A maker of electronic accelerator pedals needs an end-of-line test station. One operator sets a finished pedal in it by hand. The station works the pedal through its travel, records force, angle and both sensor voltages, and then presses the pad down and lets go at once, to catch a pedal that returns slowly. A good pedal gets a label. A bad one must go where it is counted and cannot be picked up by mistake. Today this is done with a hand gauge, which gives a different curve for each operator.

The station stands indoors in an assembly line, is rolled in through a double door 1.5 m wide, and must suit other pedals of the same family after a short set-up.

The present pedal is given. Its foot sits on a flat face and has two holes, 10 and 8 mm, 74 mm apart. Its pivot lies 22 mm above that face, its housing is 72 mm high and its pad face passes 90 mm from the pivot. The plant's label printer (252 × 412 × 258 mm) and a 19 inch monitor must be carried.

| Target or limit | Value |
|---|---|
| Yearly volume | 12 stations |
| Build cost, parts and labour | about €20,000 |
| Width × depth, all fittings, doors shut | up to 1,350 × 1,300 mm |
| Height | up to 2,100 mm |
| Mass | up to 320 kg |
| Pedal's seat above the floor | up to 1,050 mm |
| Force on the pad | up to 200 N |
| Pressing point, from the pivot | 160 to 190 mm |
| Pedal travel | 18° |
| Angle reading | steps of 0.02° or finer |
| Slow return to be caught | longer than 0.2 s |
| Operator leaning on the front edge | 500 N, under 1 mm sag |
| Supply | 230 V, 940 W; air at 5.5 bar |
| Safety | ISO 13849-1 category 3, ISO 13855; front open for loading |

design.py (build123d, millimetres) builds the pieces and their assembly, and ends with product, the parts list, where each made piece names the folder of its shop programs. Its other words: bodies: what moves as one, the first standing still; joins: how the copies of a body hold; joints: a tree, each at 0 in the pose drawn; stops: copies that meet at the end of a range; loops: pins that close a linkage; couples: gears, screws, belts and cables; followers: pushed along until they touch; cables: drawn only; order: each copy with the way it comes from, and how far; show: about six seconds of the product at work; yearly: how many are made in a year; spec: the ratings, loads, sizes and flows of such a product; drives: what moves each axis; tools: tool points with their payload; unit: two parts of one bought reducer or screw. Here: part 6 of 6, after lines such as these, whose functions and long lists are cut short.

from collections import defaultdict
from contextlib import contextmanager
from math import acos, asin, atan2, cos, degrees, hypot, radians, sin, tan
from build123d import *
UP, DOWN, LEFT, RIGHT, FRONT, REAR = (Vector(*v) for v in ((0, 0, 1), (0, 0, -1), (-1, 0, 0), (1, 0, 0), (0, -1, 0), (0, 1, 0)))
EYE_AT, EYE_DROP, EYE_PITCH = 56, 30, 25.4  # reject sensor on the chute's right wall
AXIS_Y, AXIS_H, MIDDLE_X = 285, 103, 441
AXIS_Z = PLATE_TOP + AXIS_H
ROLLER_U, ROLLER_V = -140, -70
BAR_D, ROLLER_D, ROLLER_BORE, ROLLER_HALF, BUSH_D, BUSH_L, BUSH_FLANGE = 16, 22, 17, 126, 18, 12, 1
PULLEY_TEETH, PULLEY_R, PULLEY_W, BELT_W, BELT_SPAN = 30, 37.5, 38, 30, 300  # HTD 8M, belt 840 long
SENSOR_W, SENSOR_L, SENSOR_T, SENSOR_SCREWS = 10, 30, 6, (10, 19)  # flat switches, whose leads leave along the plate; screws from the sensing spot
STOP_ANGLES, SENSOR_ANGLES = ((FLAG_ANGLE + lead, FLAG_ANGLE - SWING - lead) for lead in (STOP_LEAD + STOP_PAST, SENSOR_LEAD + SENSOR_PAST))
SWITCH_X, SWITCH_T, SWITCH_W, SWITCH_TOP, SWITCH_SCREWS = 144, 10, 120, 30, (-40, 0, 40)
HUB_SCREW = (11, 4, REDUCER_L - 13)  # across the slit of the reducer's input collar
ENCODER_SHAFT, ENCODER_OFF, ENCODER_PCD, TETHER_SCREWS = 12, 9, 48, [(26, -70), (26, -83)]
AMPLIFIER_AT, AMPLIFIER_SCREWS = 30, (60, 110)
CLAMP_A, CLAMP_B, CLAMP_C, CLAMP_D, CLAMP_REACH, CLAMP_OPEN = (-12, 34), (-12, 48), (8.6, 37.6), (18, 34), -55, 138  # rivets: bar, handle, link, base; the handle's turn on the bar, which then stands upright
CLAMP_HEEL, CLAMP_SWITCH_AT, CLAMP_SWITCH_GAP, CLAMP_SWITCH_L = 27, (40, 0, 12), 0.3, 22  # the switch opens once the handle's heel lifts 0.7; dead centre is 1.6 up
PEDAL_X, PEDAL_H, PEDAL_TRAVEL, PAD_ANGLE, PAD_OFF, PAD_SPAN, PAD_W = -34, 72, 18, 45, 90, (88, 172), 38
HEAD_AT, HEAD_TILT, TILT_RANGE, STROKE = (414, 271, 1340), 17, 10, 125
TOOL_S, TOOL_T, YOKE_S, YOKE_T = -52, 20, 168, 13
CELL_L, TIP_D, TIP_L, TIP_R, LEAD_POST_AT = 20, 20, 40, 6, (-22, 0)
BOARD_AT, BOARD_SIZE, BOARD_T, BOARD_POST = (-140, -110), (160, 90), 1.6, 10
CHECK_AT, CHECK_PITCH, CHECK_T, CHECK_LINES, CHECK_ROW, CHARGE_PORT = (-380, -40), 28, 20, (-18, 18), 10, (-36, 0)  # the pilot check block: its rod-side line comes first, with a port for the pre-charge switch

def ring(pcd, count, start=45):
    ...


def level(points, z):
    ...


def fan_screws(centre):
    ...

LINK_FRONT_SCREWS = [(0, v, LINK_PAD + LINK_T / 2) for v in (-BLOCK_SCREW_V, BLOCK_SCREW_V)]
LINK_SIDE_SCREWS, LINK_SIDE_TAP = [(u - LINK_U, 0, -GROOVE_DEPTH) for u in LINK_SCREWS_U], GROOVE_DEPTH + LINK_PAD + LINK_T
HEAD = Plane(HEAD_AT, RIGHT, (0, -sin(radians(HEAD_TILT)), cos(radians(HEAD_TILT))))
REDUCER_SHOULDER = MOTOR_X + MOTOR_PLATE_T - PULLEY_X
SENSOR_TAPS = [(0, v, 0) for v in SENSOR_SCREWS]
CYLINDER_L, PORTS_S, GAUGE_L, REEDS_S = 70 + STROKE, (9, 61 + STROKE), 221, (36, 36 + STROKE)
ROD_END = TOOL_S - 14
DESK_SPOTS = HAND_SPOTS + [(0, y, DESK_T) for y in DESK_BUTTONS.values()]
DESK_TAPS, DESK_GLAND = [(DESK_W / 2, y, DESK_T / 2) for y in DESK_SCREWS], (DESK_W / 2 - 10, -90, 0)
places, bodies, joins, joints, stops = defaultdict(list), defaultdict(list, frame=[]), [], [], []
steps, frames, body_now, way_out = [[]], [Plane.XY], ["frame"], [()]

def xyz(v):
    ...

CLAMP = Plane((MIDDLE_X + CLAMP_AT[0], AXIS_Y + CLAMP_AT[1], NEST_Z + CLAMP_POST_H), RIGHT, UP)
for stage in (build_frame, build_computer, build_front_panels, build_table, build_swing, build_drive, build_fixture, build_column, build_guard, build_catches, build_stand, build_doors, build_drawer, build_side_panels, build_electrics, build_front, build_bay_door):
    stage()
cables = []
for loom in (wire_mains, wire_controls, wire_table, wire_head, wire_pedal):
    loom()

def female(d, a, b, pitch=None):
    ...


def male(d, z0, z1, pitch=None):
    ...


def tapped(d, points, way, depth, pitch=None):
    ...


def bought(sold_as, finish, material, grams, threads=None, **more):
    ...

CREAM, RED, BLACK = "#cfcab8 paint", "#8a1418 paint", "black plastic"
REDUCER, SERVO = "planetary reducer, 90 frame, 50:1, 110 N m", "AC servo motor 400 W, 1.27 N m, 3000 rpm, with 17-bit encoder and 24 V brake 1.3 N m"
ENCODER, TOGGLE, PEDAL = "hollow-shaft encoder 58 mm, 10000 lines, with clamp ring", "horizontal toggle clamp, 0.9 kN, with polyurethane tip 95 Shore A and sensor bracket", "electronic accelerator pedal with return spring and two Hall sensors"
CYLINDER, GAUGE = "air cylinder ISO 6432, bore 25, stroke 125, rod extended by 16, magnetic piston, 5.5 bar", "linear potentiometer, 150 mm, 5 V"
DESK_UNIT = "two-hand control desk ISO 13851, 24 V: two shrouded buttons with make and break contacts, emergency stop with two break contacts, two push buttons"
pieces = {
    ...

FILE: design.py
    "Reducer output": bought(REDUCER, "steel", "steel", 600, tapped(8, [(0, 0, 1 - REDUCER_SHOULDER - PULLEY_W)], UP, 22)),
    "Reducer input": bought(REDUCER, "steel", "steel", 150, [female(4, Vector(HUB_SCREW) + FRONT * 4.6, Vector(HUB_SCREW) + FRONT * 15.6)]),
    "Servo motor": bought(SERVO, "black paint", "aluminium", 1350),
    "Servo rotor": bought(SERVO, "steel", "steel", 400),
    "Encoder": bought(ENCODER, "dark grey paint", "aluminium", 220, tapped(3, level(ring(ENCODER_PCD, 3, 90), 0), UP, 8)),
    "Encoder hub": bought(ENCODER, "steel", "steel", 60),
    "Encoder spacer": bought("spacer sleeve 4.3 x 8 x 9", "aluminium", "aluminium", 1),
    "Stop bumper": bought("urethane-sleeved stop pin 16, stud M8", "#c9852a plastic", "steel", 26, [male(8, 0, -SWITCH_T - 10)]),
    "Limit switch": bought("flat inductive limit switch 10 x 30 x 6, range 2, with two inserts M3, 24 V", BLACK, "PBT-GF30", 6, tapped(3, SENSOR_TAPS, UP, SENSOR_T)),
    "Load cell": bought("single-point load cell 500 N with locating pad 20", "aluminium", "aluminium", 100, tapped(6, LINK_SIDE_SCREWS, UP, LINK_SIDE_TAP) + tapped(5, LINK_FRONT_SCREWS, RIGHT, 16)),
    "Load cell amplifier": bought("summing amplifier for two load cells, 24 V, 0 to 10 V", "#70746f paint", "aluminium", 220, tapped(4, [(0, v, 0) for v in AMPLIFIER_SCREWS], UP, 9)),
    "Pedal housing": bought(PEDAL, BLACK, "PA6-GF30", 230),
    "Pedal lever": bought(PEDAL, BLACK, "PA6-GF30", 120),
    "Test plug": bought("pedal test plug, 6 poles, keyed", BLACK, "PA6", 15),
    "Clamp base": bought(TOGGLE, "zinc steel", "steel", 65, tapped(5, [CLAMP_SWITCH_AT], UP, 5, 0.5)),
    "Clamp bar": bought(TOGGLE, "zinc steel", "steel", 40),
    "Clamp tip": bought(TOGGLE, "black rubber", "TPU", 2),
    "Clamp link": bought(TOGGLE, "zinc steel", "steel", 6),

    "Clamp handle": bought(TOGGLE, "zinc steel", "steel", 30),
    "Clamp grip": bought(TOGGLE, "#b0181c plastic", "PVC", 12),
    "Clamp switch": bought("inductive proximity sensor M5, range 0.8, 24 V", "steel", "stainless steel", 4, [male(5, 0, CLAMP_SWITCH_L, 0.5)]),
    "Cylinder": bought(CYLINDER, "stainless steel", "stainless steel", 210, [male(22, 0, -22, 1.5)] + tapped(9.7, [(15, 0, s) for s in PORTS_S], LEFT, 7, 0.907)),
    "Cylinder piston": bought(CYLINDER, "chrome", "steel", 150, [male(10, ROD_END, ROD_END + 22, 1.25)]),
    "Nose nut": bought("cylinder nut M22x1.5", "zinc steel", "steel", 12, [female(22, (0, 0, 0), (0, 0, 6), 1.5)]),
    "Throttle": bought("exhaust throttle elbow G1/8, tube 6", "#d8d4cc plastic", "brass", 18, [male(9.7, 0, -5.5, 0.907)]),
    "Reed switch": bought("reed switch with spring clip, 24 V", BLACK, "PA6", 3),
    "Stroke gauge": bought(GAUGE, "aluminium", "aluminium", 160, [male(12, 0, -14, 1)]),
    "Stroke gauge rod": bought(GAUGE, "chrome", "stainless steel", 35, [male(4, TOOL_S, TOOL_S - 8)]),
    "Tip load cell": bought("three-axis load cell 500 N, studs M6", "stainless steel", "stainless steel", 50, [male(6, 0, 9), male(6, -CELL_L, -CELL_L - 12)]),
    "DIN rail": bought("DIN rail 35 x 7.5 x 360", "zinc steel", "steel", 115),
    "Residual-current breaker": bought("residual-current breaker with overload trip, 2 poles, 230 V C10, 30 mA", "#e4e4e0 plastic", "PA6", 200),
    "Contactor": bought("contactor 230 V 9 A, coil 24 V", "dark grey plastic", "PA6", 330),
    "Safety relay": bought("configurable safety relay 24 V, 20 inputs, 4 safe outputs, with two-hand control and monitored reset", "#e0b81c plastic", "PA6", 240),
    "Control supply": bought("power supply 230 V to 24 V 5 A, 120 W", "aluminium", "aluminium", 600),
    "Signal conditioner": bought("three-channel bridge amplifier for a DIN rail, 24 V", "#3c7a4a plastic", "PA6", 130),
    "Terminal strip": bought("terminal strip, 30 ways, 230 V 16 A", "#9a9c9a plastic", "PA6", 330),
    "Servo drive": bought("servo drive 230 V 400 W, 2.8 A, 9 A peak, with safe torque off and brake output", "dark grey plastic", "aluminium", 1000),
    "Mains filter": bought("mains filter 230 V 6 A", "zinc steel", "steel", 180),
    "Pedal supply": bought("programmable power supply 230 V to 0-30 V 2 A", "aluminium", "aluminium", 520),
    "Valve": bought("5/3 solenoid valve, exhaust centre, 24 V 3 W, on a sub-base with silencers", "aluminium", "aluminium", 320),
    "Pilot check block": bought("double pilot-operated check valve block with bleed buttons and gauge port, tube 6", "aluminium", "aluminium", 170, tapped(9.7, [(*CHARGE_PORT, CHECK_T)], DOWN, 9, 0.907)),
    "Pre-charge switch": bought("pressure switch G1/8, set to 5 bar, 24 V", BLACK, "brass", 45, [male(9.7, 0, -7, 0.907)]),
    "Air unit": bought("filter-regulator with shut-off valve, 24 V soft-start dump valve, gauge and pressure switch, G1/4", "#4a4a46 paint", "aluminium", 560),
    "Computer": bought("industrial computer 230 V 250 W with 16-bit acquisition and counter card", "#c8c8c0 paint", "steel", 7000),
    "Fan": bought("fan 120 mm, 24 V 3 W", BLACK, "PBT-GF30", 160, tapped(4, level(fan_screws((0, 0)), 0), UP, 12)),
    "Air filter": bought("inlet filter 120 mm", BLACK, "ABS", 50, tapped(4, level(fan_screws((0, 0)), 0), UP, 12)),
    "Two-hand desk": bought(DESK_UNIT, "#c9cbc8 paint", "aluminium", 650, tapped(22, DESK_SPOTS, DOWN, 16, 1.5) + tapped(6, DESK_TAPS, LEFT, 13)),
    "Hand button": bought(DESK_UNIT, BLACK, "PA6", 15, [male(22, 0, -16, 1.5)]),
    "Emergency stop": bought(DESK_UNIT, "#c81e1e plastic", "PA6", 35, [male(22, 0, -16, 1.5)]),
    "Reset button": bought(DESK_UNIT, "#2a5fb0 plastic", "PA6", 15, [male(22, 0, -16, 1.5)]),
    "Brake button": bought(DESK_UNIT, BLACK, "PA6", 15, [male(22, 0, -16, 1.5)]),
    "Isolator knob": bought("lockable isolator handle, 22 mm fixing", "#e0b81c plastic", "PA6", 40, [male(22, 0, -16, 1.5)]),
    "Isolator": bought("mains isolator switch 230 V 20 A, 2 poles, with terminal shrouds", BLACK, "PA6", 110, [female(22, (0, 0, 0), (0, 0, 18), 1.5)]),
    "Cable gland": bought("cable gland M16", BLACK, "PA6", 7, [male(16, 0, -8, 1.5)]),
    "Gland nut": bought("gland nut M16", BLACK, "PA6", 2, [female(16, (0, 0, 0), (0, 0, 5), 1.5)]),
    "Reject sensor": bought("diffuse optical sensor, 24 V", BLACK, "PBT-GF30", 20, tapped(3, [(x, 0, 0) for x in (-EYE_PITCH / 2, EYE_PITCH / 2)], UP, 11)),
    "Earth bar": bought("earth bar, 7 ways", "brass", "brass", 60),
    "Earth lug": bought("earth ring terminal M4", "brass", "copper", 0.5),
    "Board post": bought("hexagon spacer M3x10", "brass", "brass", 2, [male(3, 0, -5), female(3, (0, 0, BOARD_POST), (0, 0, BOARD_POST - 7))]),
}

PAD_TOUCH = int(10 * (180 + degrees(atan2(-ROLLER_V, -ROLLER_U) - asin((PAD_OFF + ROLLER_D / 2) / hypot(ROLLER_U, ROLLER_V))) - PAD_ANGLE)) / 10  # the swing at which the roller meets the pad

product = {
    "name": "Accelerator pedal test station",
    "yearly": 12,
    "pieces": {name: pieces[name] for name in places},
    "bodies": dict(bodies),
    "joins": joins,
    "joints": joints,
    "stops": stops,
    "loops": [{"between": ["clamp handle", "clamp link"], "at": xyz(CLAMP.from_local_coords((CLAMP_C[0], 0, CLAMP_C[1]))), "axis": [0, 1, 0]}],
    "couples": [{"follows": "drive pulley", "drive": "swing", "between": ["Slip pulley-1", "Pulley-1"], "belt": "Belt-1"},
                {"follows": "servo rotor", "drive": "drive pulley", "ratio": 50, "between": ["Reducer input-1", "Reducer output-1"], "unit": True}],
    "followers": [{"joint": "pedal", "between": ["Pedal lever-1", "Roller-1", "Press tip-1"], "toward": -1}],
    "drives": [{"joint": "swing", "by": ["Servo motor-1", "Servo rotor-1"], "rated": 57, "peak": 60, "speed": 90, "brake": True},  # the slip hub sets the peak, 500 N on the pad; the servo drive limits a test to 45 N m
               {"joint": "press", "by": ["Cylinder-1", "Cylinder piston-1"], "rated": 245, "peak": 245, "speed": 600}],  # up, for the pedal's return; the lower throttle holds the way down to 150
    # Both axes work on the same pad: the computer swings the arm only while the slide's upper reed switch is made, and lowers the slide only while the arm is parked.
    "tools": [{"on": "Roller-1", "at": [MIDDLE_X + PEDAL_X, AXIS_Y + ROLLER_U, AXIS_Z + ROLLER_V], "payload_kg": 20},
              {"on": "Press tip-1", "at": xyz(HEAD.from_local_coords((0, 0, TOOL_S - TOOL_T - CELL_L - TIP_L))), "payload_kg": 10}],
    "cables": cables,
    "order": steps[0],
    "show": [{"move": {"clamp": CLAMP_OPEN}, "seconds": 0.5}, {"move": {"clamp": 0}, "seconds": 0.5}, {"move": {"swing": PAD_TOUCH}, "seconds": 1.4}, {"move": {"swing": PAD_TOUCH + PEDAL_TRAVEL}, "seconds": 0.8},
             {"move": {"swing": 0}, "seconds": 1.6}, {"move": {"press": STROKE}, "seconds": 0.9}, {"move": {"press": 0}, "seconds": 0.8}],
    "spec": {"grams": 278000,
             "size": [None, None, 1890], "volts": 230, "watts": 940},
}
